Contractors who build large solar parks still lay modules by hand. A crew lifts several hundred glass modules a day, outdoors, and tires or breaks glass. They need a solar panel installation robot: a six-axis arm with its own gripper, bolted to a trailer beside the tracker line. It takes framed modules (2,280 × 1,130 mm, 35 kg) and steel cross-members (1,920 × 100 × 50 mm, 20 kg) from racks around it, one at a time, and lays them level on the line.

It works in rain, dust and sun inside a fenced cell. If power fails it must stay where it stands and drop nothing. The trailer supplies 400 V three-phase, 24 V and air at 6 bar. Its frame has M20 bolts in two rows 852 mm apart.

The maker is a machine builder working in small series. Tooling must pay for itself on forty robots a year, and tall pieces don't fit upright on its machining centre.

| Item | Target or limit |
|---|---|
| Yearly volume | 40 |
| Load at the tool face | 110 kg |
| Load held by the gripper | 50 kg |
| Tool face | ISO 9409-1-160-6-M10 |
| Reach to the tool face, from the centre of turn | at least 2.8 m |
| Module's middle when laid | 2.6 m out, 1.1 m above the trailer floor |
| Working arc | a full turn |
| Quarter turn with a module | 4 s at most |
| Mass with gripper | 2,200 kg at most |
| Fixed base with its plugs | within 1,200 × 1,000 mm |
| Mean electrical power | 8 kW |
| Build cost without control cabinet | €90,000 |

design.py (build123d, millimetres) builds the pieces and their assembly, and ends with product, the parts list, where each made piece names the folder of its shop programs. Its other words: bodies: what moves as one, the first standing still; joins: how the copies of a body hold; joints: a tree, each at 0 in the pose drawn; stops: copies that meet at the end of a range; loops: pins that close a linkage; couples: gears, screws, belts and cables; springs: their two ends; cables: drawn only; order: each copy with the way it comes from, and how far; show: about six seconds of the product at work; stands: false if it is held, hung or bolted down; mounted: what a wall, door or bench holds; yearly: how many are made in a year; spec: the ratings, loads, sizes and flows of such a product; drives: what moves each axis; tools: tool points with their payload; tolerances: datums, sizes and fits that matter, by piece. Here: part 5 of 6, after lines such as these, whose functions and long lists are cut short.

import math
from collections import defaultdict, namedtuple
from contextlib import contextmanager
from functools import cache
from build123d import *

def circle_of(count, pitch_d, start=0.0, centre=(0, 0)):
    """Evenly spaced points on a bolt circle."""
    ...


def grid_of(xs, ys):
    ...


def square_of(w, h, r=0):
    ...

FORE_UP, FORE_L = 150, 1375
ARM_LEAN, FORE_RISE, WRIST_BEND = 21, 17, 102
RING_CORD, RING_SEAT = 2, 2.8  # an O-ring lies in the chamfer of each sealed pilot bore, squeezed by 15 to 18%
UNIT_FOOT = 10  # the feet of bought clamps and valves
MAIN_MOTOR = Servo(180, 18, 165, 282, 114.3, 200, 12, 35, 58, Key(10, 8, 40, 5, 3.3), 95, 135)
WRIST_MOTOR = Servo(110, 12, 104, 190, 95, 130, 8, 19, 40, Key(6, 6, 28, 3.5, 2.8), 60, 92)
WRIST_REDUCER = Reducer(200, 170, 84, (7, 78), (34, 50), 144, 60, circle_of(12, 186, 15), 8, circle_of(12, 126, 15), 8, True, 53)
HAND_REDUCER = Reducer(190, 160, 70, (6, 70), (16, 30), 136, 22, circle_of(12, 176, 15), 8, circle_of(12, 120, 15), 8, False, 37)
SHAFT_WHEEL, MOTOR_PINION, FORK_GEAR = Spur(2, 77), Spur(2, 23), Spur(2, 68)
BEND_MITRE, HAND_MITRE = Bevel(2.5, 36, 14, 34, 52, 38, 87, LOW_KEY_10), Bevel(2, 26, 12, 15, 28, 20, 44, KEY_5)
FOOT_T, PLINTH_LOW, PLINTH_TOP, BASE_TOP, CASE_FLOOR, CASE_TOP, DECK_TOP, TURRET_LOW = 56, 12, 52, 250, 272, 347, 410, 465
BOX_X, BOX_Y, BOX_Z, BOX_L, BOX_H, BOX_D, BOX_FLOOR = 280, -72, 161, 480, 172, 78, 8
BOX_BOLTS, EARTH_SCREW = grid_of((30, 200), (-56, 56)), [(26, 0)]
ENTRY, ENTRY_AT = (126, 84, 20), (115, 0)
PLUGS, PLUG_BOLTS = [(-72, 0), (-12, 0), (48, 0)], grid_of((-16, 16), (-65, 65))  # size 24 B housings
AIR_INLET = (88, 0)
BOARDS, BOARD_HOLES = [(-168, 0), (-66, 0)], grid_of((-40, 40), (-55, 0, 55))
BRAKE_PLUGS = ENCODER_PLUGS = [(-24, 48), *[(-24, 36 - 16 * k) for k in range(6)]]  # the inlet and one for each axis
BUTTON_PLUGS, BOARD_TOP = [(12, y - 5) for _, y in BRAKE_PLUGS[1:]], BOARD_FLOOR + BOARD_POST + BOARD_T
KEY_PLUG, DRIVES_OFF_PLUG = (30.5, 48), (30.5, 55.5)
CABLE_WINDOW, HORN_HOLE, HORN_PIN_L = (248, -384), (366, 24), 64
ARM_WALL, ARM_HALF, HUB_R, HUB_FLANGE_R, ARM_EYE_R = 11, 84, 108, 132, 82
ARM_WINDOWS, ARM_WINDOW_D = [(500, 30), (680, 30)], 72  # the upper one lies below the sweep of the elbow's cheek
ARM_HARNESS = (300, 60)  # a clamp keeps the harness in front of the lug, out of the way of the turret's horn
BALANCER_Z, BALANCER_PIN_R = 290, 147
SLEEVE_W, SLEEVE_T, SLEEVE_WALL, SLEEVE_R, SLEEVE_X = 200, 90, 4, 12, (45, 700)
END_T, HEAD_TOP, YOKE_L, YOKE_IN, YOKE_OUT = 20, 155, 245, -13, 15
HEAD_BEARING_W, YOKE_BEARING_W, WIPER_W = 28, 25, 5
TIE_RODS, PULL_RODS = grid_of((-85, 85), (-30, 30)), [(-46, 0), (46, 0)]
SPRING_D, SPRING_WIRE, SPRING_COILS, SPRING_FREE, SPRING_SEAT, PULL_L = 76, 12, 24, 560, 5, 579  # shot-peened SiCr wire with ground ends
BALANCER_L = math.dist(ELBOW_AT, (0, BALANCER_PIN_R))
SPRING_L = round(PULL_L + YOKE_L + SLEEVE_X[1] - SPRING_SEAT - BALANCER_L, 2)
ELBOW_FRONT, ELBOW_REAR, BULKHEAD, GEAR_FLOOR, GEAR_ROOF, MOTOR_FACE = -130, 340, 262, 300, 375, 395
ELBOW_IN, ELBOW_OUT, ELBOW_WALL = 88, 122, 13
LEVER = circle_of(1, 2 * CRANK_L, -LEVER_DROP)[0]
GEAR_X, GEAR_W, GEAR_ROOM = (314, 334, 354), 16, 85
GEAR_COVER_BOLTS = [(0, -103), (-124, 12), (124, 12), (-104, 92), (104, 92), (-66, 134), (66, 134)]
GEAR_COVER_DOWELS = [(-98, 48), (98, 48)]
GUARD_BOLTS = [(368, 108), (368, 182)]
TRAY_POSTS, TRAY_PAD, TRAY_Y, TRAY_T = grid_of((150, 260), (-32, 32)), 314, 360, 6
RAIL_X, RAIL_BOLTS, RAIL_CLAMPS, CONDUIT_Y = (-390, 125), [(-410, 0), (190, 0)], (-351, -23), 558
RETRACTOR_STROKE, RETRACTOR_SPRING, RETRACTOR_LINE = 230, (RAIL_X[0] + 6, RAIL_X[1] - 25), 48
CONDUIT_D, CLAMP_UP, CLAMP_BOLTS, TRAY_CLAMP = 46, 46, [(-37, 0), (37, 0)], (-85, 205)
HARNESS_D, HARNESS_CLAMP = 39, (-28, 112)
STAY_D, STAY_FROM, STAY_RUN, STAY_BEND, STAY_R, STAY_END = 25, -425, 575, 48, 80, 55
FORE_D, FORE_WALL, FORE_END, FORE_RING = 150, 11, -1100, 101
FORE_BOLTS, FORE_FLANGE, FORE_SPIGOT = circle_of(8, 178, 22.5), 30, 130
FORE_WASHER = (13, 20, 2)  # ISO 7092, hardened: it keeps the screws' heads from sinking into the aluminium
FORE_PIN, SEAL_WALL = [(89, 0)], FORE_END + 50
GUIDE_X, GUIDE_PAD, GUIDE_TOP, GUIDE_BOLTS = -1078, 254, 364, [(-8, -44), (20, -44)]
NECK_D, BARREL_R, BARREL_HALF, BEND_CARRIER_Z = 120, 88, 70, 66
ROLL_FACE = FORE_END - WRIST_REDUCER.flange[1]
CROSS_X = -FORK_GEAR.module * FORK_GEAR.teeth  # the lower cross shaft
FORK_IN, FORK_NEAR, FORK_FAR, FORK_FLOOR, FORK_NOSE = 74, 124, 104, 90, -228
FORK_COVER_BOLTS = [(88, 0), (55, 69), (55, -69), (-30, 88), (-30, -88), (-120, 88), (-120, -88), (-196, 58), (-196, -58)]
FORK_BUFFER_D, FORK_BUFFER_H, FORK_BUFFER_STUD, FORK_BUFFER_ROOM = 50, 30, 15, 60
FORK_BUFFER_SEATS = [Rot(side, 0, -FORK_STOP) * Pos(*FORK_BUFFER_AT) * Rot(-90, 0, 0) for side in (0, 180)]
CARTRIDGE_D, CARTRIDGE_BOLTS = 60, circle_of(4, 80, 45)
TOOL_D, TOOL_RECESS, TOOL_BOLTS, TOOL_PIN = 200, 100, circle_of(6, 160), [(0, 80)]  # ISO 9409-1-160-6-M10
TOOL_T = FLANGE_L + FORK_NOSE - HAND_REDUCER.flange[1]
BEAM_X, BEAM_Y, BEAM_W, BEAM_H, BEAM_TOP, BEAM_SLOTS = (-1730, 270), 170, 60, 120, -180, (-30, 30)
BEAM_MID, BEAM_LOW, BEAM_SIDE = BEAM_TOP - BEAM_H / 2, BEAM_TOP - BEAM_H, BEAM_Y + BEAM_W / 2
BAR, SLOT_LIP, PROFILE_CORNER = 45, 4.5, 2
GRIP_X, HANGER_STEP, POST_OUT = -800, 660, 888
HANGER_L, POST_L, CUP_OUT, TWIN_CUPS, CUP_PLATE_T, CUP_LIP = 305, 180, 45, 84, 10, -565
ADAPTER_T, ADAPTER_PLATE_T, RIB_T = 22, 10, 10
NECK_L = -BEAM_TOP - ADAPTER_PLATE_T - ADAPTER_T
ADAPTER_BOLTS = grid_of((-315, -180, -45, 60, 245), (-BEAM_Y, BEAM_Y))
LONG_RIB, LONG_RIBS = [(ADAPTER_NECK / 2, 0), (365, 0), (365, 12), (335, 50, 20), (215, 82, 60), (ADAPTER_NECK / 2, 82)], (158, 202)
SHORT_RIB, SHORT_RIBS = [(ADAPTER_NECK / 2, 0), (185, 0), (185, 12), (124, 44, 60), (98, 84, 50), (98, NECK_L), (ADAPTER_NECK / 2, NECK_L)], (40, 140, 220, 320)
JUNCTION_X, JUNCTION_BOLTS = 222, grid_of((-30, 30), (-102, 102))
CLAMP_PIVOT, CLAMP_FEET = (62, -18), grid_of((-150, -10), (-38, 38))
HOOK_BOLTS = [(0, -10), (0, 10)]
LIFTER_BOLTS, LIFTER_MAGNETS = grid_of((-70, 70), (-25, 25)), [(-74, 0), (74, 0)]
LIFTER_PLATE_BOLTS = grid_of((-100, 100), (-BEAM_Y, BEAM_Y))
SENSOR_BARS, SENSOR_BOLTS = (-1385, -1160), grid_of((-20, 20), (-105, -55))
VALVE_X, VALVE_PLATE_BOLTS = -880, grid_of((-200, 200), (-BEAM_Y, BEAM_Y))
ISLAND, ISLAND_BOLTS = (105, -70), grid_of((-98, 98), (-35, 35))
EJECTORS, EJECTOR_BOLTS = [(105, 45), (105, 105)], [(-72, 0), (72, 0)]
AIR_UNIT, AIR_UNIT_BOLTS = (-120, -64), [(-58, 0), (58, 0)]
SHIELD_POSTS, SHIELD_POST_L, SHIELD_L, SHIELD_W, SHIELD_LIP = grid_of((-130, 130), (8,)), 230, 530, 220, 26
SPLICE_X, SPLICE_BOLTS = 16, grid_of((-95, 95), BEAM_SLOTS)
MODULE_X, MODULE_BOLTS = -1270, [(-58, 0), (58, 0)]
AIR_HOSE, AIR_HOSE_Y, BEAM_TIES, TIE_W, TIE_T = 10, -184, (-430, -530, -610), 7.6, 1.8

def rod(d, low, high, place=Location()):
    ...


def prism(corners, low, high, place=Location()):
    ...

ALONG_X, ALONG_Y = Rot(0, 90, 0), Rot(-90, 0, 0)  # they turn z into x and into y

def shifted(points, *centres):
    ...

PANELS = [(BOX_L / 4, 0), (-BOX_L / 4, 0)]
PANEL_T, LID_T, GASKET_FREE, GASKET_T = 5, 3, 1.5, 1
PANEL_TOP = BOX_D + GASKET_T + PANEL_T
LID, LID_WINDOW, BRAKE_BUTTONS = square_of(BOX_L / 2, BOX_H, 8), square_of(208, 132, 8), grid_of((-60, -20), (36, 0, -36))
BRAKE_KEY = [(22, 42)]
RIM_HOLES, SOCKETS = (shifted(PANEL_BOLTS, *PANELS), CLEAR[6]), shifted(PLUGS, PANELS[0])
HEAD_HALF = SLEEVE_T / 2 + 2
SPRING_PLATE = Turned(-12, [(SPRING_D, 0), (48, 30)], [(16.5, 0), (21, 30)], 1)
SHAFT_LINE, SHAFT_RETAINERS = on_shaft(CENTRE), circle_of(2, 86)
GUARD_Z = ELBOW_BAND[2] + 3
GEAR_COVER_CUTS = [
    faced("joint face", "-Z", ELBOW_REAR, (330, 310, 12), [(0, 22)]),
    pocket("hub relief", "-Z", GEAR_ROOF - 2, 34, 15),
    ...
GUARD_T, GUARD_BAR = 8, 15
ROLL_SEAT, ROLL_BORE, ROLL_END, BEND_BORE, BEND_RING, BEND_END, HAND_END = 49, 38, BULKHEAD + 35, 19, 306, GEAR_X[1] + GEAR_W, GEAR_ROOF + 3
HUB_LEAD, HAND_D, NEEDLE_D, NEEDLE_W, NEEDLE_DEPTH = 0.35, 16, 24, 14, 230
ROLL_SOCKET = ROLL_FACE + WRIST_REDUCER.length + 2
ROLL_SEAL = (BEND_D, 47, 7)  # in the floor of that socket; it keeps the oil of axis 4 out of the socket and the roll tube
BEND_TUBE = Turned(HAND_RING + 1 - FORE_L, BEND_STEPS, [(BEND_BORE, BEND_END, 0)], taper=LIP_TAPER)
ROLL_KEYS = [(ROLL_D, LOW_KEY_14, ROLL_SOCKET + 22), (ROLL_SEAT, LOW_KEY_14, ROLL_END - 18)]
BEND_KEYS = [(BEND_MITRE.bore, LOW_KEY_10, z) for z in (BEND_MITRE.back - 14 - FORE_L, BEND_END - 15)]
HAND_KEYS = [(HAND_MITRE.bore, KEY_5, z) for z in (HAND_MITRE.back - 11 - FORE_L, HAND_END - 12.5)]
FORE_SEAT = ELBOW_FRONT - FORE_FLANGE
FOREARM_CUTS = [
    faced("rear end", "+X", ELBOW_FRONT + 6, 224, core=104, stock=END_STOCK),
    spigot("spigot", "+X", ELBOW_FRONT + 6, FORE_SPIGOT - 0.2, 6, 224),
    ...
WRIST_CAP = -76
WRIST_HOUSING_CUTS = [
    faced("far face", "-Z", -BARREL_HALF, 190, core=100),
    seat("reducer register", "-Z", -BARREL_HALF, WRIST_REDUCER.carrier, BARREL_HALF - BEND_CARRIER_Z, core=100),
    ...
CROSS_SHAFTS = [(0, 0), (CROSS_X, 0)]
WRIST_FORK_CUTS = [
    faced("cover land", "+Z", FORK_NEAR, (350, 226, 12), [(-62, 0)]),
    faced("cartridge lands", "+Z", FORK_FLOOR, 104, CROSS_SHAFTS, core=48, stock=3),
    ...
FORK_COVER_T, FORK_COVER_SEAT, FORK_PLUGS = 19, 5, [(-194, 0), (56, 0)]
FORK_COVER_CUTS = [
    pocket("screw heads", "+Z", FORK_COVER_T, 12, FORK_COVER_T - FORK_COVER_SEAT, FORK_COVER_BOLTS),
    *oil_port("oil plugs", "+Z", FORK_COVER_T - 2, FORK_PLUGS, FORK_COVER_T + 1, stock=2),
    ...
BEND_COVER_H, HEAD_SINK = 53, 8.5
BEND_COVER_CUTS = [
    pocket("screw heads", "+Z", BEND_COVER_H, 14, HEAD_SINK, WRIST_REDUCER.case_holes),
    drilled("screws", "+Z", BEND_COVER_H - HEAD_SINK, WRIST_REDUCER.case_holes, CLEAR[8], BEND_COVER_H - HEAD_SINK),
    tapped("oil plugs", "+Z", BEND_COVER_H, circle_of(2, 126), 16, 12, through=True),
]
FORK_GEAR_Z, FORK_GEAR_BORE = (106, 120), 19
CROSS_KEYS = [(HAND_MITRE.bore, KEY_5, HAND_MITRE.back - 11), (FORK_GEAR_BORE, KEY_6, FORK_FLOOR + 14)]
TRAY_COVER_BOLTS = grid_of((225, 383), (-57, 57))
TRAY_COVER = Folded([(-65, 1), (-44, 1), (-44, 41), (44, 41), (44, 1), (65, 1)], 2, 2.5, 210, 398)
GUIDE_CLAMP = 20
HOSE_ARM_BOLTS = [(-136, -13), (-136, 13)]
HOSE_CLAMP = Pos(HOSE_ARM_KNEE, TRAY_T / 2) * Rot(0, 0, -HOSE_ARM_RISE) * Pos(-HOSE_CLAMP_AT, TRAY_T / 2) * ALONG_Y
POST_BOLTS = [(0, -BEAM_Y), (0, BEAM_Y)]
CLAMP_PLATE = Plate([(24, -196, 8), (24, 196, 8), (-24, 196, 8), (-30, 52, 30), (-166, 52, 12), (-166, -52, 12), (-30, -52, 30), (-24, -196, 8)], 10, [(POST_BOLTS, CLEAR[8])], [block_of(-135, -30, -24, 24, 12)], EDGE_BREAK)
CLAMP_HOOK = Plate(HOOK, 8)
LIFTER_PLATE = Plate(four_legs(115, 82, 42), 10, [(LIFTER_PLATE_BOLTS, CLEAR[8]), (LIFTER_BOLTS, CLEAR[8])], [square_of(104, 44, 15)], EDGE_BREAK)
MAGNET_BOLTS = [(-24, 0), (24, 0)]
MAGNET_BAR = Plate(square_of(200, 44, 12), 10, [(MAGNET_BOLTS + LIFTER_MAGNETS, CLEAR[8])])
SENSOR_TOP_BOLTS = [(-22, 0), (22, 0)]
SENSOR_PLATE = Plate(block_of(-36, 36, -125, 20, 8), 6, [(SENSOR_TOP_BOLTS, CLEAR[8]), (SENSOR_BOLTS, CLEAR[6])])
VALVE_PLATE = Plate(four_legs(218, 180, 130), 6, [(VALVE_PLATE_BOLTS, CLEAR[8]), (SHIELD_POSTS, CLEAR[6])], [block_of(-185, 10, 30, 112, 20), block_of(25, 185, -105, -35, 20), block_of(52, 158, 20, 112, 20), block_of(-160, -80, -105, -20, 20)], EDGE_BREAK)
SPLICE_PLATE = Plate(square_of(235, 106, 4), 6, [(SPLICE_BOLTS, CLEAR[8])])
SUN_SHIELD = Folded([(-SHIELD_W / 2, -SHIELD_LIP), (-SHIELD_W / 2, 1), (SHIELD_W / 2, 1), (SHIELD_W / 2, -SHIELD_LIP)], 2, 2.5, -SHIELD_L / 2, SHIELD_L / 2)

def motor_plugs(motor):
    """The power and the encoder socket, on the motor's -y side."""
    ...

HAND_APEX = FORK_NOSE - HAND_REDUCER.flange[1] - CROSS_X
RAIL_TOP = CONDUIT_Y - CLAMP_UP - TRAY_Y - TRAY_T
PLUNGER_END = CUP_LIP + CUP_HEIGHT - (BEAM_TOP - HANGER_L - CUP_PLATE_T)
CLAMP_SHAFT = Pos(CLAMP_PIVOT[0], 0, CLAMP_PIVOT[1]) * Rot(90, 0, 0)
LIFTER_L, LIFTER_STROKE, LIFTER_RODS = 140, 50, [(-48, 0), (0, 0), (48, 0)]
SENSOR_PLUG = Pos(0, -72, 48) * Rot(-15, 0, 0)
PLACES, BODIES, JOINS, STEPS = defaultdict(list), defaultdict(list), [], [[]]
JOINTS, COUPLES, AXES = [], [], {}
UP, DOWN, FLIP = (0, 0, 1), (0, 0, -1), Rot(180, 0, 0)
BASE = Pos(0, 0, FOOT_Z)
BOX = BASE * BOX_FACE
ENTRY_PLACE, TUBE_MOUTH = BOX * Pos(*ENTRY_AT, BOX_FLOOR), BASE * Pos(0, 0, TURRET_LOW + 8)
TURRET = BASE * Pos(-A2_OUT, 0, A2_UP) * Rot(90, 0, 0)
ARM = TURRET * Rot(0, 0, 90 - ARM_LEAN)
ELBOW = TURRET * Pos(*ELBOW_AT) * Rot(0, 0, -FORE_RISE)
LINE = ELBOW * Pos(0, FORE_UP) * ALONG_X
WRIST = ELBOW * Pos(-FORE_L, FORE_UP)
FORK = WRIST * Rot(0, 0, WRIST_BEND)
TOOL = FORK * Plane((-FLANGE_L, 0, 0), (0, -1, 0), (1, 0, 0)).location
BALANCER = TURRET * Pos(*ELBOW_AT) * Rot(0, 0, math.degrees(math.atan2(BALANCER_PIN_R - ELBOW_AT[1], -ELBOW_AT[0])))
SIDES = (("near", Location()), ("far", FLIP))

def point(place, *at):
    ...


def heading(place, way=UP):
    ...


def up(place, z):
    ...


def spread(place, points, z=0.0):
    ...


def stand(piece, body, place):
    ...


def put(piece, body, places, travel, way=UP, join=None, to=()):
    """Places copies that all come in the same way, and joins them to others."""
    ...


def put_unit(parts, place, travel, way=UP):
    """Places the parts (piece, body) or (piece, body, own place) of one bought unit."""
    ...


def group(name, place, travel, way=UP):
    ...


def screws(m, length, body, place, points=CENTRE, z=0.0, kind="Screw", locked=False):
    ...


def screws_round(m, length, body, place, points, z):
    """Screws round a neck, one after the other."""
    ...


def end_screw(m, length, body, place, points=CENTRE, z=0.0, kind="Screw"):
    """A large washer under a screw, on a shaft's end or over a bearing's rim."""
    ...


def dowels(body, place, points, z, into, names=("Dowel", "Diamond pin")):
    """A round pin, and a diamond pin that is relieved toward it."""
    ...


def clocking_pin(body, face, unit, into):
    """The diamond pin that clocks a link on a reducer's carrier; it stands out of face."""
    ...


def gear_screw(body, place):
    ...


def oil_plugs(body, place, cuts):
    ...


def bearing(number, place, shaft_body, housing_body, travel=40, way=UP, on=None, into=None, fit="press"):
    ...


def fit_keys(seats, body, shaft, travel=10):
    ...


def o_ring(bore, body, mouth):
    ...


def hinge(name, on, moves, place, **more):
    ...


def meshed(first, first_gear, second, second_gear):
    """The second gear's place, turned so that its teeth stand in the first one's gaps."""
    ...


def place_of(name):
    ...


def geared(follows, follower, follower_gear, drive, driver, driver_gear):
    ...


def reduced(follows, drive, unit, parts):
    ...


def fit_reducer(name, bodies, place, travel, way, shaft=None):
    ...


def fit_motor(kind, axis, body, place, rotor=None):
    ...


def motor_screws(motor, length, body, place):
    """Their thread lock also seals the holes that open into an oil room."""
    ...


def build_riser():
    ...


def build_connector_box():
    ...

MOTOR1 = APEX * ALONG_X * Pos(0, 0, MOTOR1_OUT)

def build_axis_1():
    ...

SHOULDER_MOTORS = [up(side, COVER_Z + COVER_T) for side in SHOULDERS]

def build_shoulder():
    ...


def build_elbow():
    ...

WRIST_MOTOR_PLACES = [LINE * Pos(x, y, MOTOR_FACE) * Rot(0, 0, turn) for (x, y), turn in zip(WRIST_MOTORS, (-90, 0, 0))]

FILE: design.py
def build_wrist():
    bend_apex = up(LINE, -FORE_L)
    bend_input = meshed(bend_apex, BEND_MITRE, WRIST * FLIP, BEND_MITRE)
    upper = meshed(bend_apex, HAND_MITRE, FORK, HAND_MITRE)
    lower = meshed(upper, FORK_GEAR, FORK * Pos(CROSS_X, 0), FORK_GEAR)
    nose = FORK * Pos(CROSS_X, 0) * Rot(0, -90, 0)
    hand_input = meshed(lower, HAND_MITRE, nose, HAND_MITRE)
    hinge("axis 4", "elbow", "wrist", up(LINE, ROLL_FACE), range=[-280, 280])
    hinge("axis 5", "wrist", "fork", WRIST, range=[-120 - WRIST_BEND, 120 - WRIST_BEND])
    hinge("axis 6", "fork", "tool", TOOL, range=[-360, 360])
    for name, on, place in (("roll shaft", "elbow", up(LINE, BULKHEAD)), ("bend shaft", "wrist", bend_apex), ("hand shaft", "elbow", up(LINE, GEAR_ROOF)), ("bend input", "wrist", bend_input), ("upper cross shaft", "fork", upper), ("lower cross shaft", "fork", lower), ("hand input", "fork", hand_input)):
        hinge(name, on, name, place)

    put("Diamond pin", "elbow", spread(up(LINE, ELBOW_FRONT) * FLIP, FORE_PIN, -14), 30, join="press", to="Elbow housing-1")
    forearm = put("Forearm", "elbow", ELBOW * Pos(0, FORE_UP), 30, (-1, 0, 0))
    for place in spread(LINE * FLIP, FORE_BOLTS, -FORE_SEAT):
        put("Small washer M12", "elbow", place, 20)
    screws_round(12, 50, "elbow", LINE * FLIP, FORE_BOLTS, FORE_WASHER[2] - FORE_SEAT)
    oil_plugs("elbow", place_of(forearm), FOREARM_CUTS)
    put("Shaft seal 70", "elbow", up(LINE, SEAL_WALL + 2), 80, DOWN, "press", forearm)
    o_ring(WRIST_REDUCER.pilot, "elbow", up(LINE, FORE_END) * FLIP)
    output = up(LINE, ROLL_FACE) * FLIP
    with group("wrist housing", output, 110):
        housing = put("Wrist housing", "wrist", WRIST, 30)
        oil_plugs("wrist", WRIST, WRIST_HOUSING_CUTS)
        clocking_pin("wrist", output * FLIP, WRIST_REDUCER, housing)
        bearing(6007, up(bend_apex, BEND_MITRE.back), "bend shaft", "wrist", 200, DOWN, "Bend tube-1", housing, "glue")
        roll_unit = fit_reducer("Roll", ("elbow", "wrist", "roll shaft"), output, 20, DOWN)
        put("Shaft seal 35x47", "roll shaft", up(LINE, ROLL_SOCKET - ROLL_SEAL[2]), 60, join="press", to=roll_unit[2])
        screws(8, 90, "wrist", LINE, WRIST_REDUCER.carrier_holes, ROLL_FACE + WRIST_REDUCER.length - 9, locked=True)
    screws_round(8, 30, "elbow", output, WRIST_REDUCER.case_holes, -WRIST_REDUCER.flange[0])

    length = FORE_L + MOTOR_FACE
    with group("roll shaft", LINE, length):
        tube = put("Roll tube", "roll shaft", LINE, 30)
        fit_keys(ROLL_KEYS[:1], "roll shaft", LINE)
    put("Shaft seal 50", "elbow", up(LINE, BULKHEAD - 14) * FLIP, 110, DOWN, "press", "Elbow housing-1")
    bearing(61910, up(LINE, BULKHEAD - 12), "roll shaft", "elbow", 100, on=tube, into="Elbow housing-1", fit="glue")
    end_screw(6, 12, "elbow", LINE, SHAFT_RETAINERS, BULKHEAD, "Button screw")
    key_way = [(0, 0, 4.5), (-90, 0, 0)]
    fit_keys(ROLL_KEYS[1:], "roll shaft", LINE, key_way)
    wheels = [put("Roll wheel", "roll shaft", LINE, 90, join="press", to=tube)]
    with group("bend shaft", LINE, length):
        tube = put("Bend tube", "bend shaft", LINE, 30)
        with group("hand shaft", LINE, length, DOWN):  # on the bench; each needle bearing slides over the shaft to its shoulder, in retaining compound
            shaft = put("Hand shaft", "hand shaft", LINE, 30)
            put("Needle bearing", "bend shaft", up(LINE, BEND_TUBE.start + NEEDLE_DEPTH - NEEDLE_W), NEEDLE_DEPTH + 50, DOWN, "glue", tube)
            collar = put("Thrust collar", "hand shaft", bend_apex, 50, DOWN, "glue", shaft)
        for piece, depth in (("Needle bearing", NEEDLE_DEPTH), ("Needle spacer", NEEDLE_DEPTH - NEEDLE_W), ("Needle bearing", NEEDLE_W + 1)):
            put(piece, "bend shaft", up(LINE, BEND_END - depth), depth + 40, join="glue", to=tube)
    put("Shaft seal 35", "roll shaft", up(LINE, BEND_RING - 2) * FLIP, 90, DOWN, "press", wheels[0])
    bearing(6007, up(LINE, BEND_RING), "bend shaft", "roll shaft", 80, on=tube, fit="glue")
    fit_keys(BEND_KEYS[1:], "bend shaft", LINE, key_way)
    wheels.append(put("Bend wheel", "bend shaft", LINE, 70, join="press", to=tube))
    fit_keys(BEND_KEYS[:1], "bend shaft", LINE, [(0, 0, 4), (73, 0, 0), (0, 0, 70)])
    with group("bend mitre gear", bend_apex, [(0, 0, -46), (130, 0, 0)]):
        bend_pinion = put("Bend mitre gear", "bend shaft", bend_apex, 30, join="press", to=tube)
        bearing(6302, up(bend_apex, HAND_MITRE.back), "hand shaft", "bend shaft", 30, DOWN, shaft, bend_pinion, "glue")
        put("Bore circlip 42", "bend shaft", up(bend_apex, HAND_MITRE.back) * FLIP, 20, join="snap", to=bend_pinion)
    STEPS[-1][-1]["aside"] = {name: heading(LINE, (0, 0, 40)) for name in (shaft, collar)}  # the hand shaft is drawn back into its tube meanwhile
    fit_keys(HAND_KEYS[:1], "hand shaft", LINE, [(0, 0, 4), (33, 0, 0), (0, 0, 70)])
    hand_pinion = put("Hand mitre gear", "hand shaft", bend_apex, 140, DOWN, "glue", shaft)  # retaining compound, as in the hand wheel
    fit_keys(HAND_KEYS[1:], "hand shaft", LINE)
    wheels.append(put("Hand wheel", "hand shaft", LINE, 40, join="glue", to=shaft))
    gear_screw("hand shaft", up(bend_apex, HAND_MITRE.front) * FLIP)
    gear_screw("hand shaft", up(LINE, HAND_END))
    put("End cap 80", "wrist", up(bend_apex, WRIST_CAP + 10) * FLIP, 25, join="press", to=housing)
    dowels("elbow", LINE, GEAR_COVER_DOWELS, ELBOW_REAR - 14, "Elbow housing-1")
    put("Gear cover", "elbow", LINE, 60)
    screws(8, 60, "elbow", LINE, GEAR_COVER_BOLTS, MOTOR_FACE - 10)
    oil_plugs("elbow", LINE, GEAR_COVER_CUTS)
    for axis, name, place, wheel, x in zip((4, 5, 6), ("Roll", "Bend", "Hand"), WRIST_MOTOR_PLACES, wheels, GEAR_X):
        rotor = meshed(LINE, SHAFT_WHEEL, place, MOTOR_PINION)
        o_ring(WRIST_MOTOR.pilot, "elbow", place)
        with group(f"motor {axis}", place, 110):
            fit_motor("Wrist", axis, "elbow", place, rotor)
            pinion = put(f"{name} pinion", f"rotor {axis}", up(rotor, -MOTOR_FACE), 45, DOWN)
            end_screw(8, 20 + GEAR_X[2] - x, f"rotor {axis}", up(rotor, x - MOTOR_FACE) * FLIP)
        motor_screws(WRIST_MOTOR, 25, "elbow", place)
        geared(f"rotor {axis}", pinion, MOTOR_PINION, f"{name.lower()} shaft", wheel, SHAFT_WHEEL)

    bearing(61812, up(WRIST, BARREL_HALF - 18), "fork", "wrist", 30)
    put("Shaft seal 60", "wrist", up(WRIST, BARREL_HALF - 8), 20, join="press", to=housing)
    put("Wrist fork", "fork", FORK, 220, (-1, 0, 0))
    oil_plugs("fork", FORK, WRIST_FORK_CUTS)
    for place in FORK_BUFFER_SEATS:
        put("Fork buffer", "fork", FORK * place, FORK_BUFFER_STUD + 5)  # thread lock
    output, far = up(WRIST, -BEND_CARRIER_Z), FORK * FLIP
    with group("bend reducer", far, 100):
        bend_unit = put_unit([("Bend reducer case", "fork", up(FORK, -BEND_CARRIER_Z)), ("Bend reducer carrier", "wrist"), ("Bend reducer input", "bend input", up(bend_input, BEND_CARRIER_Z) * FLIP)], output, 30)
        bend_crown = put("Bend mitre gear", "bend input", bend_input, 40, DOWN, "press", bend_unit[2])
        clocking_pin("wrist", output, WRIST_REDUCER, bend_unit[1])
    screws(8, 90, "wrist", WRIST * FLIP, WRIST_REDUCER.carrier_holes, BEND_CARRIER_Z + WRIST_REDUCER.length - 9, locked=True)
    cover = up(far, BEND_CARRIER_Z + WRIST_REDUCER.flange[1])
    put(f"O-ring {WRIST_REDUCER.pilot}", "fork", up(cover, RING_CORD / 2), 40)
    put("Bend cover", "fork", cover, 40)
    screws(8, 80, "fork", cover, WRIST_REDUCER.case_holes, BEND_COVER_H - HEAD_SINK)
    oil_plugs("fork", cover, BEND_COVER_CUTS)
    crowns, spurs, shafts = [], [], []
    for body, at, place in zip(("upper cross shaft", "lower cross shaft"), CROSS_SHAFTS, (upper, lower)):
        with group(body, FORK, 120):
            sleeve, shaft = put("Cartridge", "fork", FORK * Pos(*at), 30), f"Cross shaft-{len(shafts) + 1}"
            bearing(6004, up(place, FORK_FLOOR - 12), body, "fork", 60, DOWN, shaft, sleeve)
            # The cartridge lies on its flange, a sleeve backs the first inner ring through its bore, and the ram bears on both rings of the second bearing
            with group(f"{body} with bearing", place, 90, DOWN):
                shafts.append(put("Cross shaft", body, place, 30))
                bearing(6004, up(place, HAND_MITRE.back), body, "fork", 40, DOWN, shaft, sleeve)
            fit_keys(CROSS_KEYS[:1], body, place)
            fit_keys(CROSS_KEYS[1:], body, place, [(0, 0, 4), (-35, 0, 0)])
            crowns.append(put("Hand mitre gear", body, place, 30, DOWN, "press", shaft))
        screws(6, 20, "fork", FORK * Pos(*at), CARTRIDGE_BOLTS, FORK_FLOOR + 8, locked=True)
    for body, place, shaft in zip(("upper cross shaft", "lower cross shaft"), (upper, lower), shafts):
        spurs.append(put("Fork gear", body, place, 45, join="press", to=shaft))
        gear_screw(body, up(place, FORK_GEAR_Z[1]))
    put("Fork cover", "fork", up(FORK, FORK_NEAR), 20)
    screws(6, 16, "fork", FORK, FORK_COVER_BOLTS, FORK_NEAR + FORK_COVER_SEAT)
    oil_plugs("fork", up(FORK, FORK_NEAR), FORK_COVER_CUTS)
    output = up(TOOL, TOOL_T) * FLIP
    o_ring(HAND_REDUCER.pilot, "fork", up(output, -HAND_REDUCER.flange[1]))
    with group("hand reducer", nose, 90):
        hand_unit = fit_reducer("Hand", ("fork", "tool", "hand input"), output, 30, UP, up(hand_input, -HAND_APEX))
        last = put("Hand mitre gear", "hand input", hand_input, 30, DOWN, "press", hand_unit[2])
    screws(8, 30, "fork", output, HAND_REDUCER.case_holes, -HAND_REDUCER.flange[0])
    with group("tool flange", TOOL, 40, DOWN):
        flange = put("Tool flange", "tool", TOOL, 30, DOWN)
        clocking_pin("tool", output * FLIP, HAND_REDUCER, flange)
        put("Diamond pin", "tool", TOOL * Pos(*TOOL_PIN[0], 14) * FLIP * Rot(0, 0, 90), 30, UP, "press", flange)
    screws(8, 25, "tool", TOOL * FLIP, HAND_REDUCER.carrier_holes, -HEAD_SINK, locked=True)

    reduced("roll shaft", "axis 4", WRIST_REDUCER, roll_unit)
    reduced("bend input", "axis 5", WRIST_REDUCER, [bend_unit[1], bend_unit[0], bend_unit[2]])
    COUPLES[-1]["ratio"] = -math.copysign(WRIST_REDUCER.ratio - 1, COUPLES[-1]["ratio"])  # its case turns, against the input
    reduced("hand input", "axis 6", HAND_REDUCER, hand_unit)
    geared("bend shaft", bend_pinion, BEND_MITRE, "bend input", bend_crown, BEND_MITRE)
    geared("lower cross shaft", crowns[1], HAND_MITRE, "hand input", last, HAND_MITRE)
    geared("upper cross shaft", spurs[0], FORK_GEAR, "lower cross shaft", spurs[1], FORK_GEAR)
    geared("hand shaft", hand_pinion, HAND_MITRE, "upper cross shaft", crowns[0], HAND_MITRE)

LOOPS = [{"between": ["rear link", "elbow"], "at": point(ELBOW, *LEVER), "axis": heading(ELBOW)}]
SPRINGS = []
TIE_ROD_L = 710


def build_balancers():
    for side, turn in SIDES:
        tube, rods = f"{side} balancer", f"{side} yoke"
        head = BALANCER * turn * Pos(0, 0, BALANCER_Z)
        along, eye = head * Plane.YZ.location, head * Pos(BALANCER_L, 0)
        yoke_top, spring_top = BALANCER_L - YOKE_L, BALANCER_L - YOKE_L - PULL_L
        hinge(tube, "lower arm", tube, head)
        JOINTS.append({"name": rods, "type": "slide", "on": tube, "moves": rods, "at": point(along, 0, 0, SLEEVE_X[1]), "axis": heading(along), "range": [-12, 160]})
        LOOPS.append({"between": [rods, "turret"], "at": point(eye), "axis": heading(eye)})
        with group(tube, head, 80):
            yoke = put("Balancer yoke", rods, eye, 30)
            put("Pull rod", rods, [place * FLIP for place in spread(along, PULL_RODS, yoke_top)], 40)
            with group(f"{side} balancer end", along, PULL_L + 50, DOWN):
                end = put("Balancer end", tube, up(along, SLEEVE_X[1]), 30)
                put("Rod bush", tube, spread(along, PULL_RODS, SLEEVE_X[1]), 30, join="press", to=end)
                put("Rod wiper", tube, spread(along, PULL_RODS, SLEEVE_X[1] + END_T - WIPER_W), 20, join="press", to=end)
            put("Spring guide", tube, spread(along, PULL_RODS, SLEEVE_X[1]), PULL_L + 30, DOWN)
            springs = put("Balancer spring", tube, spread(along, PULL_RODS, spring_top), PULL_L + 30, DOWN)
            SPRINGS.extend({"copy": name, "from": [rods, point(along, *p, spring_top)], "to": [tube, point(along, *p, spring_top + SPRING_L)]} for name, p in zip(springs, PULL_RODS))
            put("Spring plate", rods, spread(along, PULL_RODS, spring_top), 70, DOWN)
            put("Nut M16", rods, [place * FLIP for place in spread(along, PULL_RODS, spring_top + SPRING_PLATE.start)], 30)
            put("Balancer tube", tube, along, PULL_L + 30, DOWN)
            top = put("Balancer head", tube, head, 30, (-1, 0, 0))
            put("Tie rod", tube, spread(along, TIE_RODS, SLEEVE_X[0] - 22 + TIE_ROD_L), TIE_ROD_L)
            put("Nut M10", tube, spread(along, TIE_RODS, SLEEVE_X[1] + END_T), 20)
        bearing(22208, up(head, -HEAD_BEARING_W / 2), "lower arm", tube, 70, on="Elbow axle-1", into=top)
        end_screw(16, 30, "lower arm", head, z=HEAD_BEARING_W / 2)
        put("End cap 80", tube, up(head, HEAD_HALF - 10), 20, join="press", to=top)
        bearing(22206, up(eye, YOKE_OUT - YOKE_BEARING_W), "turret", rods, on=f"Balancer pin-{len(SPRINGS) // 2}", into=yoke)
        end_screw(12, 60, "turret", eye, z=YOKE_OUT)


TRAY_TOP = ELBOW * Pos(0, TRAY_Y + TRAY_T) * ALONG_Y
CLAMPS = [ELBOW * Pos(TRAY_CLAMP[0], TRAY_Y, TRAY_CLAMP[1]) * Rot(90, 0, 0), *[TRAY_TOP * Pos(x, 0, RAIL_TOP) for x in RAIL_CLAMPS[::-1]], ELBOW * Pos(GUIDE_X, GUIDE_TOP, GUIDE_CLAMP) * ALONG_Y]
TOOL_CLAMP = TOOL * Rot(90, 0, 0) * HOSE_CLAMP


def conduit_clamp(body, place):
    put("Conduit clamp", body, place, 20)
    screws(6, 16, body, place, CLAMP_BOLTS, UNIT_FOOT, locked=True)


def build_dress_pack():
    for way in (1, -1):
        put("Motor guard", "elbow", up(ELBOW, way * GUARD_Z - GUARD_T * (way < 0)), 20, (0, 0, way))
        put("Screw M8x20", "elbow", [place * Rot(90 - 90 * way, 0, 0) for place in spread(ELBOW, GUARD_BOLTS, way * (GUARD_Z + GUARD_T))], 20)
    put("Harness clamp", "elbow", ELBOW * Pos(*HARNESS_CLAMP, ELBOW_OUT), 120, (-1, 0, 0))
    screws(6, 20, "elbow", ELBOW, shifted(CLAMP_BOLTS, HARNESS_CLAMP), ELBOW_OUT + UNIT_FOOT, locked=True)
    put("Tray post", "elbow", spread(ELBOW * ALONG_Y, TRAY_POSTS, TRAY_PAD), 20)
    with group("tray", TRAY_TOP, 120):
        tray = put("Tray", "elbow", TRAY_TOP * FLIP, 20)
        stay = put("Stay", "elbow", ELBOW * Pos(STAY_FROM, TRAY_Y - STAY_D / 2), 20, (0, -1, 0), "weld", tray)  # MAG welds
        put("Guide bracket", "elbow", ELBOW * Pos(GUIDE_X, 0) * Rot(0, -90, 0), 80, (-1, 0, 0), "weld", stay)
    screws(10, 65, "elbow", TRAY_TOP, TRAY_POSTS)
    screws(8, 16, "elbow", ELBOW * ALONG_Y, [(GUIDE_X + x, -z) for x, z in GUIDE_BOLTS], GUIDE_PAD + TRAY_T, locked=True)
    put("Tube plug", "elbow", place_of(stay) * ALONG_X, 16, join="press", to=stay)
    ends = [TRAY_TOP * Pos(x, 0, RETRACTOR_LINE) for x in RETRACTOR_SPRING]
    *_, spring = put_unit([("Retractor body", "elbow"), ("Retractor rail", "elbow"), ("Retractor carriage", "retractor"), ("Retractor spring", "elbow", ends[0] * ALONG_X)], TRAY_TOP, 20)
    screws(6, 16, "elbow", TRAY_TOP, RAIL_BOLTS, UNIT_FOOT, locked=True)
    put("Tray cover", "elbow", TRAY_TOP * Plane.YZ.location, 30, (0, 1, 0))
    screws(6, 12, "elbow", TRAY_TOP, TRAY_COVER_BOLTS, TRAY_COVER.thickness, "Button screw", locked=True)
    JOINTS.append({"name": "retractor", "type": "slide", "on": "elbow", "moves": "retractor", "at": point(CLAMPS[1]), "axis": heading(TRAY_TOP, (-1, 0, 0)), "range": [0, RETRACTOR_STROKE]})
    SPRINGS.append({"copy": spring, "from": ["elbow", point(ends[0])], "to": ["retractor", point(ends[1])]})
    for body, place in zip(("elbow", "retractor", "elbow", "elbow"), CLAMPS):  # the conduit is fast in the first two, and slides through the others
        conduit_clamp(body, place)


def slot_nuts(face, points, length=BEAM_X[1] - BEAM_X[0]):
    """Nuts that slide into the slots under a face, whose x runs along them."""
    put("Slot nut", "tool", spread(face, points, -SLOT_LIP), length, (1, 0, 0))


CUPS, VALVES = [], TOOL * Pos(VALVE_X, 0, BEAM_TOP + VALVE_PLATE.thickness)
JUNCTION = TOOL * Pos(JUNCTION_X, 0, BEAM_TOP + ADAPTER_PLATE_T)
CLAMP_PLATES = [TOOL * Pos(GRIP_X, 0, BEAM_LOW - POST_L) * Rot(0, 0, a) * Pos(POST_OUT, 0) for a in (0, 180)]
LIFTER = TOOL * Pos(GRIP_X, 0, BEAM_LOW - LIFTER_PLATE.thickness)
SENSORS = [TOOL * Pos(x + BAR / 2, 0, BEAM_LOW - BAR / 2) * Plane.YZ.location for x in SENSOR_BARS]
FLANKS = [TOOL * Rot(0, 0, a) * Pos(0, -BEAM_SIDE, BEAM_MID) * Rot(90, 0, 0) for a in (0, 180)]
INPUTS = FLANKS[0] * Pos(MODULE_X, BEAM_SLOTS[1])


def build_gripper():
    top, under = up(TOOL, BEAM_TOP), up(TOOL, BEAM_LOW) * FLIP
    with group("adapter", TOOL, 30, DOWN):
        plate = put("Adapter plate", "tool", top, 20)
        tube = put("Adapter tube", "tool", up(top, ADAPTER_PLATE_T), 20, join="weld", to=plate)  # TIG welds
        for rib, angles in (("Long rib", LONG_RIBS), ("Short rib", SHORT_RIBS)):
            ribs = [put(rib, "tool", up(top, ADAPTER_PLATE_T) * Rot(0, 0, a) * Pos(0, RIB_T / 2) * Rot(90, 0, 0), NECK_L + 10, (0, 1, 0), "weld", [plate, tube]) for a in angles]
        put("Adapter flange", "tool", TOOL, 20, join="weld", to=[tube, *ribs])
    screws_round(10, 35, "tool", TOOL * FLIP, TOOL_BOLTS, ADAPTER_T)
    put("Hose arm", "tool", TOOL * Rot(90, 0, 0), 15, (0, 1, 0))
    screws(8, 20, "tool", TOOL, HOSE_ARM_BOLTS, TRAY_T)
    conduit_clamp("tool", TOOL_CLAMP)
    with group("gripper frame", TOOL, 260, DOWN):
        put("Beam", "tool", [TOOL * Pos(BEAM_X[0], y, BEAM_MID) * Plane.YZ.location for y in (-BEAM_Y, BEAM_Y)], 20)
        slot_nuts(top, ADAPTER_BOLTS + shifted(VALVE_PLATE_BOLTS, (VALVE_X, 0)))
        bar_bolts = grid_of(SENSOR_BARS, (-BEAM_Y, BEAM_Y))
        slot_nuts(under, bar_bolts + shifted(LIFTER_PLATE_BOLTS, (GRIP_X, 0)) + shifted(POST_BOLTS, (GRIP_X - POST_OUT, 0), (GRIP_X + POST_OUT, 0)))
        with group("valve plate", TOOL, 30):
            put("Valve plate", "tool", up(VALVES, -VALVE_PLATE.thickness), 20)
            for unit, places, bolts in (("Valve island", [ISLAND], ISLAND_BOLTS), ("Vacuum ejector", EJECTORS, EJECTOR_BOLTS), ("Air regulator", [AIR_UNIT], AIR_UNIT_BOLTS)):
                put(unit, "tool", spread(VALVES, places), 20)
                screws(6, 16, "tool", VALVES, shifted(bolts, *places), UNIT_FOOT, locked=True)
            put("Shield post", "tool", spread(VALVES, SHIELD_POSTS), 20)
            put("Screw M6x16", "tool", [place * FLIP for place in spread(VALVES, SHIELD_POSTS, -VALVE_PLATE.thickness)], 20)
        screws(8, 16, "tool", VALVES, VALVE_PLATE_BOLTS)
        put("Sun shield", "tool", up(VALVES, SHIELD_POST_L) * Plane.YZ.location, 40, (0, 1, 0))
        screws(6, 12, "tool", VALVES, SHIELD_POSTS, SHIELD_POST_L + SUN_SHIELD.thickness, "Button screw")
        with group("lifter", TOOL, 30, DOWN):
            put("Lifter plate", "tool", LIFTER, 20)
            put_unit([("Lifter body", "tool"), ("Lifter slide", "lifter")], LIFTER, 20, DOWN)
            screws(8, 25, "tool", LIFTER, LIFTER_BOLTS, LIFTER_PLATE.thickness)
        screws(8, 20, "tool", LIFTER * FLIP, LIFTER_PLATE_BOLTS)
        bar = up(LIFTER, -LIFTER_L - 16 - MAGNET_BAR.thickness)
        with group("magnets", TOOL, 30, DOWN):
            put("Magnet bar", "lifter", bar, 20)
            put("Magnet gripper", "lifter", spread(bar, LIFTER_MAGNETS), 20, DOWN)
            screws(8, 20, "lifter", bar, LIFTER_MAGNETS, MAGNET_BAR.thickness)
        screws(8, 20, "lifter", bar * FLIP, MAGNET_BOLTS)
        JOINTS.append({"name": "lifter", "type": "slide", "on": "tool", "moves": "lifter", "at": point(LIFTER), "axis": heading(LIFTER, DOWN), "range": [0, LIFTER_STROKE]})
        put("Cross bar", "tool", [TOOL * Pos(x, BEAM_SIDE, BEAM_LOW - BAR / 2) * Rot(90, 0, 0) for x in SENSOR_BARS], 20, (0, -1, 0))
        screws(8, 55, "tool", under, bar_bolts, BAR, "Collar screw")
        for sensor, face in zip(("Camera", "Distance sensor"), SENSORS):
            slot_nuts(face, SENSOR_TOP_BOLTS, BEAM_SIDE + 50)
            with group(sensor.lower(), TOOL, 60, DOWN):
                put("Sensor plate", "tool", face, 20)
                put(sensor, "tool", up(face, SENSOR_PLATE.thickness), 20)
                put("Screw M6x16", "tool", [place * FLIP for place in spread(face, SENSOR_BOLTS)], 20)
            screws(8, 16, "tool", face, SENSOR_TOP_BOLTS, SENSOR_PLATE.thickness)
        for name, place in zip(("inner clamp", "outer clamp"), CLAMP_PLATES):
            put("Clamp post", "tool", spread(place, POST_BOLTS), 20, DOWN)
            with group(name, TOOL, 150, DOWN):
                put("Clamp plate", "tool", up(place, -CLAMP_PLATE.thickness), 20)
                put_unit([("Clamp body", "tool"), ("Clamp shaft", name, place * CLAMP_SHAFT)], place, 60)
                screws(8, 16, "tool", place, CLAMP_FEET, 8)
                put("Clamp hook", name, up(place * CLAMP_SHAFT, 38), 20)
                screws(6, 16, name, place * CLAMP_SHAFT, HOOK_BOLTS, 38 + CLAMP_HOOK.thickness, locked=True)
            screws(8, 200, "tool", place * FLIP, POST_BOLTS, CLAMP_PLATE.thickness)
            hinge(name, "tool", name, place * CLAMP_SHAFT * FLIP, range=[0, 180])
        for way, flank in zip((1, -1), FLANKS):
            hangers = [(way * (GRIP_X + k * HANGER_STEP), 0) for k in (-1, 0, 1)]
            bolts = shifted([(0, z) for z in BEAM_SLOTS], *hangers)
            slot_nuts(flank, bolts + shifted(SPLICE_BOLTS, (way * SPLICE_X, 0)) + shifted(MODULE_BOLTS, (MODULE_X, BEAM_SLOTS[1])) * (way > 0))
            put("Splice plate", "tool", flank * Pos(way * SPLICE_X, 0), 20)
            screws(8, 16, "tool", flank, shifted(SPLICE_BOLTS, (way * SPLICE_X, 0)), SPLICE_PLATE.thickness)
            feet = [flank * Pos(x, BEAM_H / 2 - HANGER_L, BAR / 2) * ALONG_Y * Rot(0, 0, 180) for x, _ in hangers]
            put("Cup hanger", "tool", feet, 20, (0, 1, 0))
            screws(8, 55, "tool", flank, bolts, BAR, "Collar screw")
            put("Cup plate", "tool", [up(foot, -CUP_PLATE_T) for foot in feet[::2]], 20, DOWN)
            put("Twin cup plate", "tool", feet[1] * Rot(0, 180, 0) if way > 0 else up(feet[1], -CUP_PLATE_T), 20, (0, 0, way))
            put("Screw M12x35", "tool", [up(foot, -CUP_PLATE_T) * FLIP for foot in feet], 40)
            stems = [foot * Pos(0, CUP_OUT, -CUP_PLATE_T) for foot in feet] + [feet[1] * Pos(-way * TWIN_CUPS, CUP_OUT, -CUP_PLATE_T)]
            put("Cup plunger", "tool", stems, 60, DOWN)
            put("Nut M16", "tool", [up(stem, CUP_PLATE_T) for stem in stems], 45)
            for stem in stems:
                put_unit([("Suction cup fitting", "tool"), ("Suction cup", "tool")], up(stem, PLUNGER_END), 15, DOWN)
            CUPS.append(stems)
        put("Input module", "tool", INPUTS, 20)
        screws(8, 25, "tool", INPUTS, MODULE_BOLTS, 15)
    for row in (ADAPTER_BOLTS[::2], ADAPTER_BOLTS[1::2]):
        screws(8, 20, "tool", top, row, ADAPTER_PLATE_T)
    put("Junction box", "tool", JUNCTION, 150, (1, 0, 0))
    screws(6, 12, "tool", JUNCTION, JUNCTION_BOLTS, 4, "Button screw")
    ties = [stand("Beam tie", "tool", TOOL * Pos(x, -BEAM_Y, BEAM_MID) * Plane.YZ.location) for x in BEAM_TIES]
    STEPS[-1].append({"put": ties, "in_place": "tied"})
    JOINS.extend([tie, "Beam-1", "tie"] for tie in ties)


for build in (build_riser, build_axis_1, build_connector_box, build_shoulder, build_elbow, build_wrist, build_balancers, build_dress_pack, build_gripper):
    build()


# ---------------------------------------------------------------- cables and hoses

CABLES = []
SHEATH, BLUE_HOSE, RED_HOSE = "black rubber", "#1d3550 plastic", "#4a1c18 plastic"
PLUS_X, MINUS_X, PLUS_Y, MINUS_Y = (1, 0, 0), (-1, 0, 0), (0, 1, 0), (0, -1, 0)


def via(body, place, *points):
    """Points (x, y, z) or (x, y, z, direction) of a cable's way."""
    return [(body, Vector(point(place, *p[:3])), Vector(heading(place, p[3])).normalized() if len(p) > 3 else None) for p in points]


def directed(way):
    runs = [(b[1] - a[1]) / (b[1] - a[1]).length ** 2 for a, b in zip(way, way[1:])]
    return [(body, at, (a + b).normalized() if given is None else given) for (body, at, given), a, b in zip(way, runs[:1] + runs, runs + runs[-1:])]


def beside(way, u, v):
    """The way of one lead in a bundle, u and v off its middle."""
    lead, across = [], Vector(0, 1, 0)
    for body, at, ahead in directed(way):
        if lead:
            across -= (lead[-1][2] + ahead) * (across.dot(ahead) / (1 + lead[-1][2].dot(ahead)))
        across = (across - ahead * across.dot(ahead)).normalized()
        lead.append((body, at + across * u + ahead.cross(across) * v, ahead))
    return lead


def cable(d, finish, *ways):
    CABLES.append({"d": d, "finish": finish, "through": [[body, [round(v, 2) for v in at], [round(v, 4) for v in ahead]] for body, at, ahead in directed(sum(ways, []))]})


def plug(body, place, motor, number):
    x, y, z = motor_plugs(motor)[number]
    return via(body, place, (x, y - 22, z, PLUS_Y))


def contact_of(connector, y):
    return via("base", BOX * Pos(*PANELS[0]), (PLUGS[connector][0], y, PANEL_TOP - 14, DOWN))


ENTRY_X = BOX_X + BOX_FLOOR + 4
HANG_X, HANG_Z = 170, -440  # the harness hangs in a loop into the riser, so that 1.8 m of it share the twist of axis 1
TRUNK = [
    *via("base", BASE, (ENTRY_X, 43, BOX_Z, MINUS_X), (250, 43, BOX_Z, MINUS_X), (HANG_X, 43, BOX_Z - 80, DOWN), (HANG_X, 0, HANG_Z, DOWN), (HANG_X / 2, 0, HANG_Z - HANG_X / 2, MINUS_X), (0, 0, HANG_Z, UP), (0, 0, 200, UP)),
    *via("turret", BASE, (0, 0, TURRET_LOW + 30, UP)),
]
UPPER_TRUNK = [
    *TRUNK,
    *via("turret", TURRET, (335, -420, 62), (215, -395, 105), (118, -290, 105), (165, -205, 105, PLUS_X), (262, -248, 105, PLUS_X), (328, -178, 105, PLUS_Y), (235, -70, 108)),  # the slack for axis 2 lies between the cheeks
    *via("lower arm", ARM, (130, -180, 112), (218, -5, 126, PLUS_Y)),
    *via("lower arm", ARM * Pos(*ARM_HARNESS, ARM_HALF + CLAMP_UP), (-17, 0, 0, PLUS_X), (17, 0, 0, PLUS_X)),
    *via("lower arm", ARM, (430, 48, 165), (*ARM_WINDOWS[0], 84, DOWN), (590, 30, -10, PLUS_X), (*ARM_WINDOWS[1], 84, UP), (790, -15, 200, PLUS_X), (1020, 100, 198, PLUS_X)),
    *via("elbow", ELBOW * Pos(*HARNESS_CLAMP, ELBOW_OUT + CLAMP_UP), (-52, -104, 22), (0, -17, 0, PLUS_Y), (0, 17, 0, PLUS_Y)),
]
IN_TRUNK = [(circle_of(8, 28)[k], d) for k, d in ((0, 10), (1, 7), (2, 10), (4, 7), (6, 10), (7, 7), (3, 9), (5, AIR_HOSE))]  # power and encoder of motors 4 to 6, tool lead, air


def seal_arm():
    """A split grommet grips each lead where the harness enters and leaves the lower arm."""
    for window in spread(ARM, ARM_WINDOWS, ARM_HALF):
        across = min((at - window.position for _, at, _ in beside(UPPER_TRUNK, 1, 0)), key=lambda way: way.length)
        put("Cable grommet", "lower arm", Plane(window.position, across, heading(window)).location, 30, join="press", to="Lower arm-1")


def wire_arm():
    for k, (d, connector) in enumerate(((12, 1), (7, 2))):  # power with brake pair, and encoder
        under = [(ENTRY_X, 15 + 50 * k, 128, MINUS_X), (240, 15 + 50 * k, 128, MINUS_X), (150 + 30 * k, -30, 50), (125 + 30 * k, -150, -4, MINUS_Y), (100 + 30 * k, -305, -10, MINUS_Y), (75 + 25 * k, -385 + 16 * k, 70, UP)]
        cable(d, SHEATH, contact_of(connector, -34), via("base", BASE, *under), plug("base", MOTOR1, MAIN_MOTOR, k))
        for way, motor in zip((1, -1), SHOULDER_MOTORS):
            x, y = CABLE_WINDOW[0] - 6 + 13 * k, CABLE_WINDOW[1] - 6 + 13 * k
            outside = [(340, y - 25, way * 75), (x, y, way * 165, (0, 0, way)), (x, y, way * 205, (0, 0, way)), (x - 45, y + 35, way * 252), (x - 180, y + 160, way * 275)]
            cable(d, SHEATH, contact_of(connector, 9 * way - 9), beside(TRUNK, *circle_of(1, 49, (180 if way > 0 else 45) - 30 * k)[0]), via("turret", TURRET, *outside), plug("turret", motor, MAIN_MOTOR, k))
    flank = via("elbow", ELBOW, (45, 200, 178), (170, 180, 172), (320, 150, 180), (400, 75, 188), (425, 0, 150, (3, -5, -8)))
    for k, (d, connector) in enumerate(((10, 1), (7, 2))):
        over = via("elbow", ELBOW, (0, 228 + 14 * k, 150), (150, 268 + 10 * k, 120 - 6 * k), (370, 292 + 9 * k, 122 - 8 * k), (490, 275 - 30 * k, 122))
        cable(d, BLUE_HOSE, contact_of(connector, 14), beside(UPPER_TRUNK, *IN_TRUNK[k][0]), over, plug("elbow", WRIST_MOTOR_PLACES[0], WRIST_MOTOR, k))
        for n, x, y, z in ((1, 490, -56, 105), (2, 520, -45, 10)):  # the leads of motor 6 cross above the rear link's nearest place
            last = via("elbow", ELBOW, (x, y, z - 25 * k))
            cable(d, SHEATH, contact_of(connector, 14 + 11 * n), beside(UPPER_TRUNK, *IN_TRUNK[2 * n + k][0]), beside(flank, 11 * k - 5.5, 11 * n - 16.5), last, plug("elbow", WRIST_MOTOR_PLACES[n], WRIST_MOTOR, k))
    for board, plugs, high, onward in zip(BOARDS, (BRAKE_PLUGS, ENCODER_PLUGS), (56, 50), (1, 2)):
        for k, (x, y) in enumerate(shifted(plugs, board)):  # fed from the signal connector; each outlet joins its axis's lead
            end = SOCKETS[onward if k else 0][0] + 2 * (53 - high)
            cable(3, SHEATH, via("base", BOX, (x, y, BOARD_TOP, UP), (x + 24, y, high, PLUS_X), (end - 16, y, high, PLUS_X), (end, y, PANEL_TOP - 14, UP)))
    for at, button in zip(shifted(BUTTON_PLUGS, BOARDS[0]), shifted(BRAKE_BUTTONS, PANELS[1])):
        cable(3, SHEATH, via("base", BOX, (*at, BOARD_TOP, UP), (*button, PANEL_TOP + GASKET_T + LID_T - 22, UP)))
    (key, (x, y)), (switch,), end = shifted([KEY_PLUG, DRIVES_OFF_PLUG], BOARDS[0]), shifted(BRAKE_KEY, PANELS[1]), SOCKETS[0][0]
    cable(3, SHEATH, via("base", BOX, (*key, BOARD_TOP, UP), (*switch, PANEL_TOP + GASKET_T + LID_T - 26, UP)))
    cable(3, SHEATH, via("base", BOX, (x, y, BOARD_TOP, UP), (x + 24, y, 53, PLUS_X), (end - 16, y - 3, 53, PLUS_X), (end, y - 3, PANEL_TOP - 14, UP)))  # the drives-off loop
    cable(5, "#9bb019 plastic", contact_of(1, 50), via("base", BOX, (60, 55, 30), (EARTH_SCREW[0][0], 22, BOX_FLOOR + 4, MINUS_Y)))  # protective earth


CONDUIT = [
    *via("elbow", CLAMPS[0], (-30, 0, CLAMP_UP, PLUS_X), (90, 0, CLAMP_UP, PLUS_X)),
    *via("elbow", ELBOW, (165, 436, 102)),
    *via("retractor", CLAMPS[1], (0, 0, CLAMP_UP, MINUS_X)),
    *via("elbow", CLAMPS[2], (0, 0, CLAMP_UP, MINUS_X)),
    *via("elbow", ELBOW, (-715, 484, 10)),
    *via("elbow", CLAMPS[3], (0, 0, CLAMP_UP, MINUS_X)),
    *via("wrist", WRIST, (-99, 100, 0)),
    *via("tool", TOOL, (-176, 0, 378), (-246, 0, 358), (-322, 0, 275)),
    *via("tool", TOOL_CLAMP, (-20, 0, CLAMP_UP, PLUS_X), (30, 0, CLAMP_UP, PLUS_X)),
]


def on_tool(*points):
    return via("tool", TOOL, *points)


def on_valves(*points):
    return via("tool", VALVES, *points)


def wire_gripper():
    # Of the ties that hold leads and hoses on the beams, only the air hose's are drawn
    cable(CONDUIT_D, "#1e1a33 plastic", CONDUIT)
    for body, at, ahead in directed(CONDUIT)[-6:-2]:  # wear rings where the conduit rubs on the wrist
        cable(CONDUIT_D + 14, "black rubber", [(body, at + ahead * end, ahead) for end in (-14, 14)])
    air = via("base", BOX * Pos(*PANELS[0]), (*AIR_INLET, PANEL_TOP - 24, DOWN))
    for k, (finish, start) in enumerate(((SHEATH, contact_of(0, 0)), (BLUE_HOSE, air))):
        loop = via("elbow", ELBOW, (-130, 205 + 12 * k, 190), (-270 + 30 * k, 225, 200), (-235 + 20 * k, 300, 205))
        cable(IN_TRUNK[6 + k][1], finish, start, beside(UPPER_TRUNK, *IN_TRUNK[6 + k][0]), loop, beside(CONDUIT[:2], 16 * k - 8, 0)[:1])
    mouth = [beside(CONDUIT[-2:], u, 0)[1:] for u in (-12, 0, 12)]
    regulator_x, regulator_y = AIR_UNIT
    for k in (0, 1):  # 24 V and fieldbus
        turn = [(-185, -60, 85), (-215 - 20 * k, -110, -10), (-300 - 30 * k, -70, 10), (-290 - 25 * k, 40, 65), (-190, 115, 20 - 14 * k), (0, 130, -55 - 14 * k)]
        cable(8, SHEATH, mouth[k], on_tool(*turn), via("tool", JUNCTION, (-61, 65, 110 - 25 * k, PLUS_X)))
    wrapped = [(-165, 60, 95), (-135, 75, 30), (-185, 45, -35), (-275, -50, -58), (-345, -115, -125)]
    cable(20, SHEATH, on_tool(*wrapped))  # spiral wrap
    down = [*wrapped, *[(x, AIR_HOSE_Y, BEAM_TOP + AIR_HOSE / 2, MINUS_X) for x in BEAM_TIES[::2]], (-690, -150, -140)]
    cable(AIR_HOSE, SHEATH, mouth[2], on_tool(*down), on_valves((20, -150, 30), (regulator_x + 48, regulator_y - 15, 70, MINUS_X)))
    cable(8, BLUE_HOSE, on_valves((regulator_x + 48, regulator_y + 12, 40, PLUS_X), (ISLAND[0] - 88, ISLAND[1] + 12, 22, PLUS_X)))

    def from_valve(number, port=0):
        return on_valves((ISLAND[0] - 72 + 18 * number, ISLAND[1] + 30 - 60 * port, 88, UP))

    for port, y in enumerate((-8, 8)):
        window = on_valves((-15, 40 + y, 135), (-90, 85 + y, 0, DOWN), (y - 80, -20, -95))
        flank = on_tool(*[(y - 950, v, BEAM_LOW - 9, MINUS_Y) for v in (-135, -195)], (-990, -214, y / 2 - 258), (-1075, -212, y / 2 - 218), (-1175, y / 2 - 200, -160), (-1480, y - 165, -168, MINUS_X))
        cable(6, RED_HOSE, from_valve(0, port), window, flank, on_tool((-1550, y - 95, -190)), via("tool", CLAMP_PLATES[1], (-131, -y, 112, DOWN)))
    for k, (x, y) in enumerate(EJECTORS):  # a normally open 3/2 valve draws the vacuum; a 2/2 valve, which has no exhaust, blows in behind the check valve and lets the module go
        cable(6, BLUE_HOSE, from_valve(1 + k), on_valves((15, y - 25, 125), (x - 105, y, 70), (x - 62, y, 35, PLUS_X)))
        cable(6, BLUE_HOSE, from_valve(3 + k), on_valves((x - 6 + 10 * k, (y - 40) / 2, 135 + 25 * k, PLUS_Y), (x + 6, y, 72, DOWN)))
    for k, outlet in enumerate(((5, 0), (5, 1), (6, 1), (7, 1))):  # a 5/2 valve for the lifter, as for each clamp, and a normally closed 3/2 valve that releases each magnet
        x = GRIP_X + 50 + 9 * k
        flank = on_tool((x - 5, -165, -50), (x, -212, -170, DOWN), (x, -210, -300))
        end = via("tool", LIFTER, (45 + 22 * k, -35, -30 - 80 * k, PLUS_Y)) if k < 2 else via("lifter", LIFTER, (LIFTER_MAGNETS[k - 2][0], -31, -LIFTER_L - 50, PLUS_Y))
        cable(8, RED_HOSE, from_valve(*outlet), flank, end)
    for port, y in enumerate((-8, 8)):
        channel = on_tool((-640, y - 60, -50), (-550, y - 40, -180), (-440, y - 20, -290), (-140, y, -290))
        cable(6, RED_HOSE, from_valve(8, 1 - port), channel, via("tool", CLAMP_PLATES[0], (-131, y, 112, DOWN)))
    for side, stems in zip((-1, 1), CUPS):
        for k, stem in enumerate(stems):
            at = (TOOL.inverse() * stem).position
            toward = (at.X - GRIP_X) / HANGER_STEP
            corner = abs(toward) > 0.5
            x, y = EJECTORS[side * (toward if corner else k - 2) > 0]  # each circuit has a diagonal and a middle cup on each side
            along = [(GRIP_X + 240 * toward, side * 188, -152, (toward, 0, 0)), (at.X - 90 * toward, side * 196, -152)] if corner else []
            loop = [(at.X - 85, at.Y, -345, DOWN)] if side > 0 and toward > 0.5 else []
            way = on_tool((GRIP_X + 70 * toward, 60 + side * 110, -25), *along, (at.X, at.Y, -230, DOWN), *loop)
            cable(6, SHEATH, on_valves((x - 52 + 11 * (side + 1 + corner), y, 98, UP)), way, via("tool", stem, (0, 0, 52, DOWN)))
    for k, end in enumerate((via("tool", CLAMP_PLATES[0], (-70, 0, 42, DOWN)), on_tool((-100, 60, -345)) + via("tool", LIFTER, (85, 15, -60, MINUS_X)))):  # end sensors
        cable(5, SHEATH, via("tool", JUNCTION, (61, 60 + 12 * k, 30, PLUS_X)), on_tool((318, 66 + 12 * k, -190, DOWN), (200, 70 + 12 * k, -310, MINUS_X)), end)
    ends = [
        on_valves((ISLAND[0] + 88, ISLAND[1], 22, MINUS_X)),
        *[on_valves((x + 62, y, 45, MINUS_X)) for x, y in EJECTORS],
        on_tool((-600, 110, -240), (-1230, 60, -260)) + via("tool", SENSORS[0], (0, -20, 50, MINUS_Y)),
    ]
    for k, end in enumerate(ends):
        cable(6, SHEATH, via("tool", JUNCTION, (-61, 75, 70 - 9 * k, MINUS_X)), on_tool((20, 140, -112 - 8 * k), (-300, 155, -128 - 7 * k), (-450, 90 + 9 * k, -160)), end)
    flank = on_tool((-900, -170, -150), (-935, -218, -205), (-1040, -222, -275, MINUS_X))
    cable(8, RED_HOSE, on_valves((ISLAND[0] - 70, ISLAND[1] - 55, 20, MINUS_Y)), flank, via("tool", INPUTS, (110, 5, 62), (36, 14, 34, DOWN)))
    sleeve = on_tool((-950, -10, -335)) + via("tool", SENSORS[1] * SENSOR_PLUG, (0, 0, 55, DOWN))
    cable(5, SHEATH, via("tool", INPUTS, (36, -14, 34, UP), (70, -70, 52), (170, -112, -10)), on_tool((-975, -90, -325)), sleeve)
    cable(16, SHEATH, sleeve)
    cable(5, RED_HOSE, via("tool", INPUTS, (-36, 14, 34, UP), (-70, 42, 50), (-150, 40, -20)), on_tool((-1560, -100, -190), (-1600, -60, -350)), via("tool", CLAMP_PLATES[1], (-70, 0, 42, DOWN)))


wire_arm()
seal_arm()
wire_gripper()


def pierced_grommet(blocks, place, mark):
    """A rubber block with a hole for each lead that has a point mark above it."""
    leads = [(lead["d"], Plane(place).to_local_coords(Vector(at))) for lead in CABLES for _, at, _ in lead["through"]]
    with BuildPart() as grommet:
        add(blocks)
        add([rod(d, -25, 5, Pos(at.X, at.Y)) for d, at in leads if abs(at.Z - mark) < 0.05 and at.length < 70], mode=Mode.SUBTRACT)
    return grommet.part


def make_entry_grommet():
    w, h, r = ENTRY
    return pierced_grommet([prism(square_of(w + 2, h + 2, r + 1), -BOX_FLOOR, 0), prism(square_of(w + 10, h + 10, r + 5), 0, 3)], ENTRY_PLACE, 4)


def make_harness_grommet():
    return pierced_grommet([rod(71, -24, 0), rod(82, 0, 4)], TUBE_MOUTH, 22)


# ---------------------------------------------------------------- list of pieces

GREY, DARK, YELLOW, BLACK = "#a4a7ad paint", "#1c1d22 paint", "#e0a010 paint", "black paint"
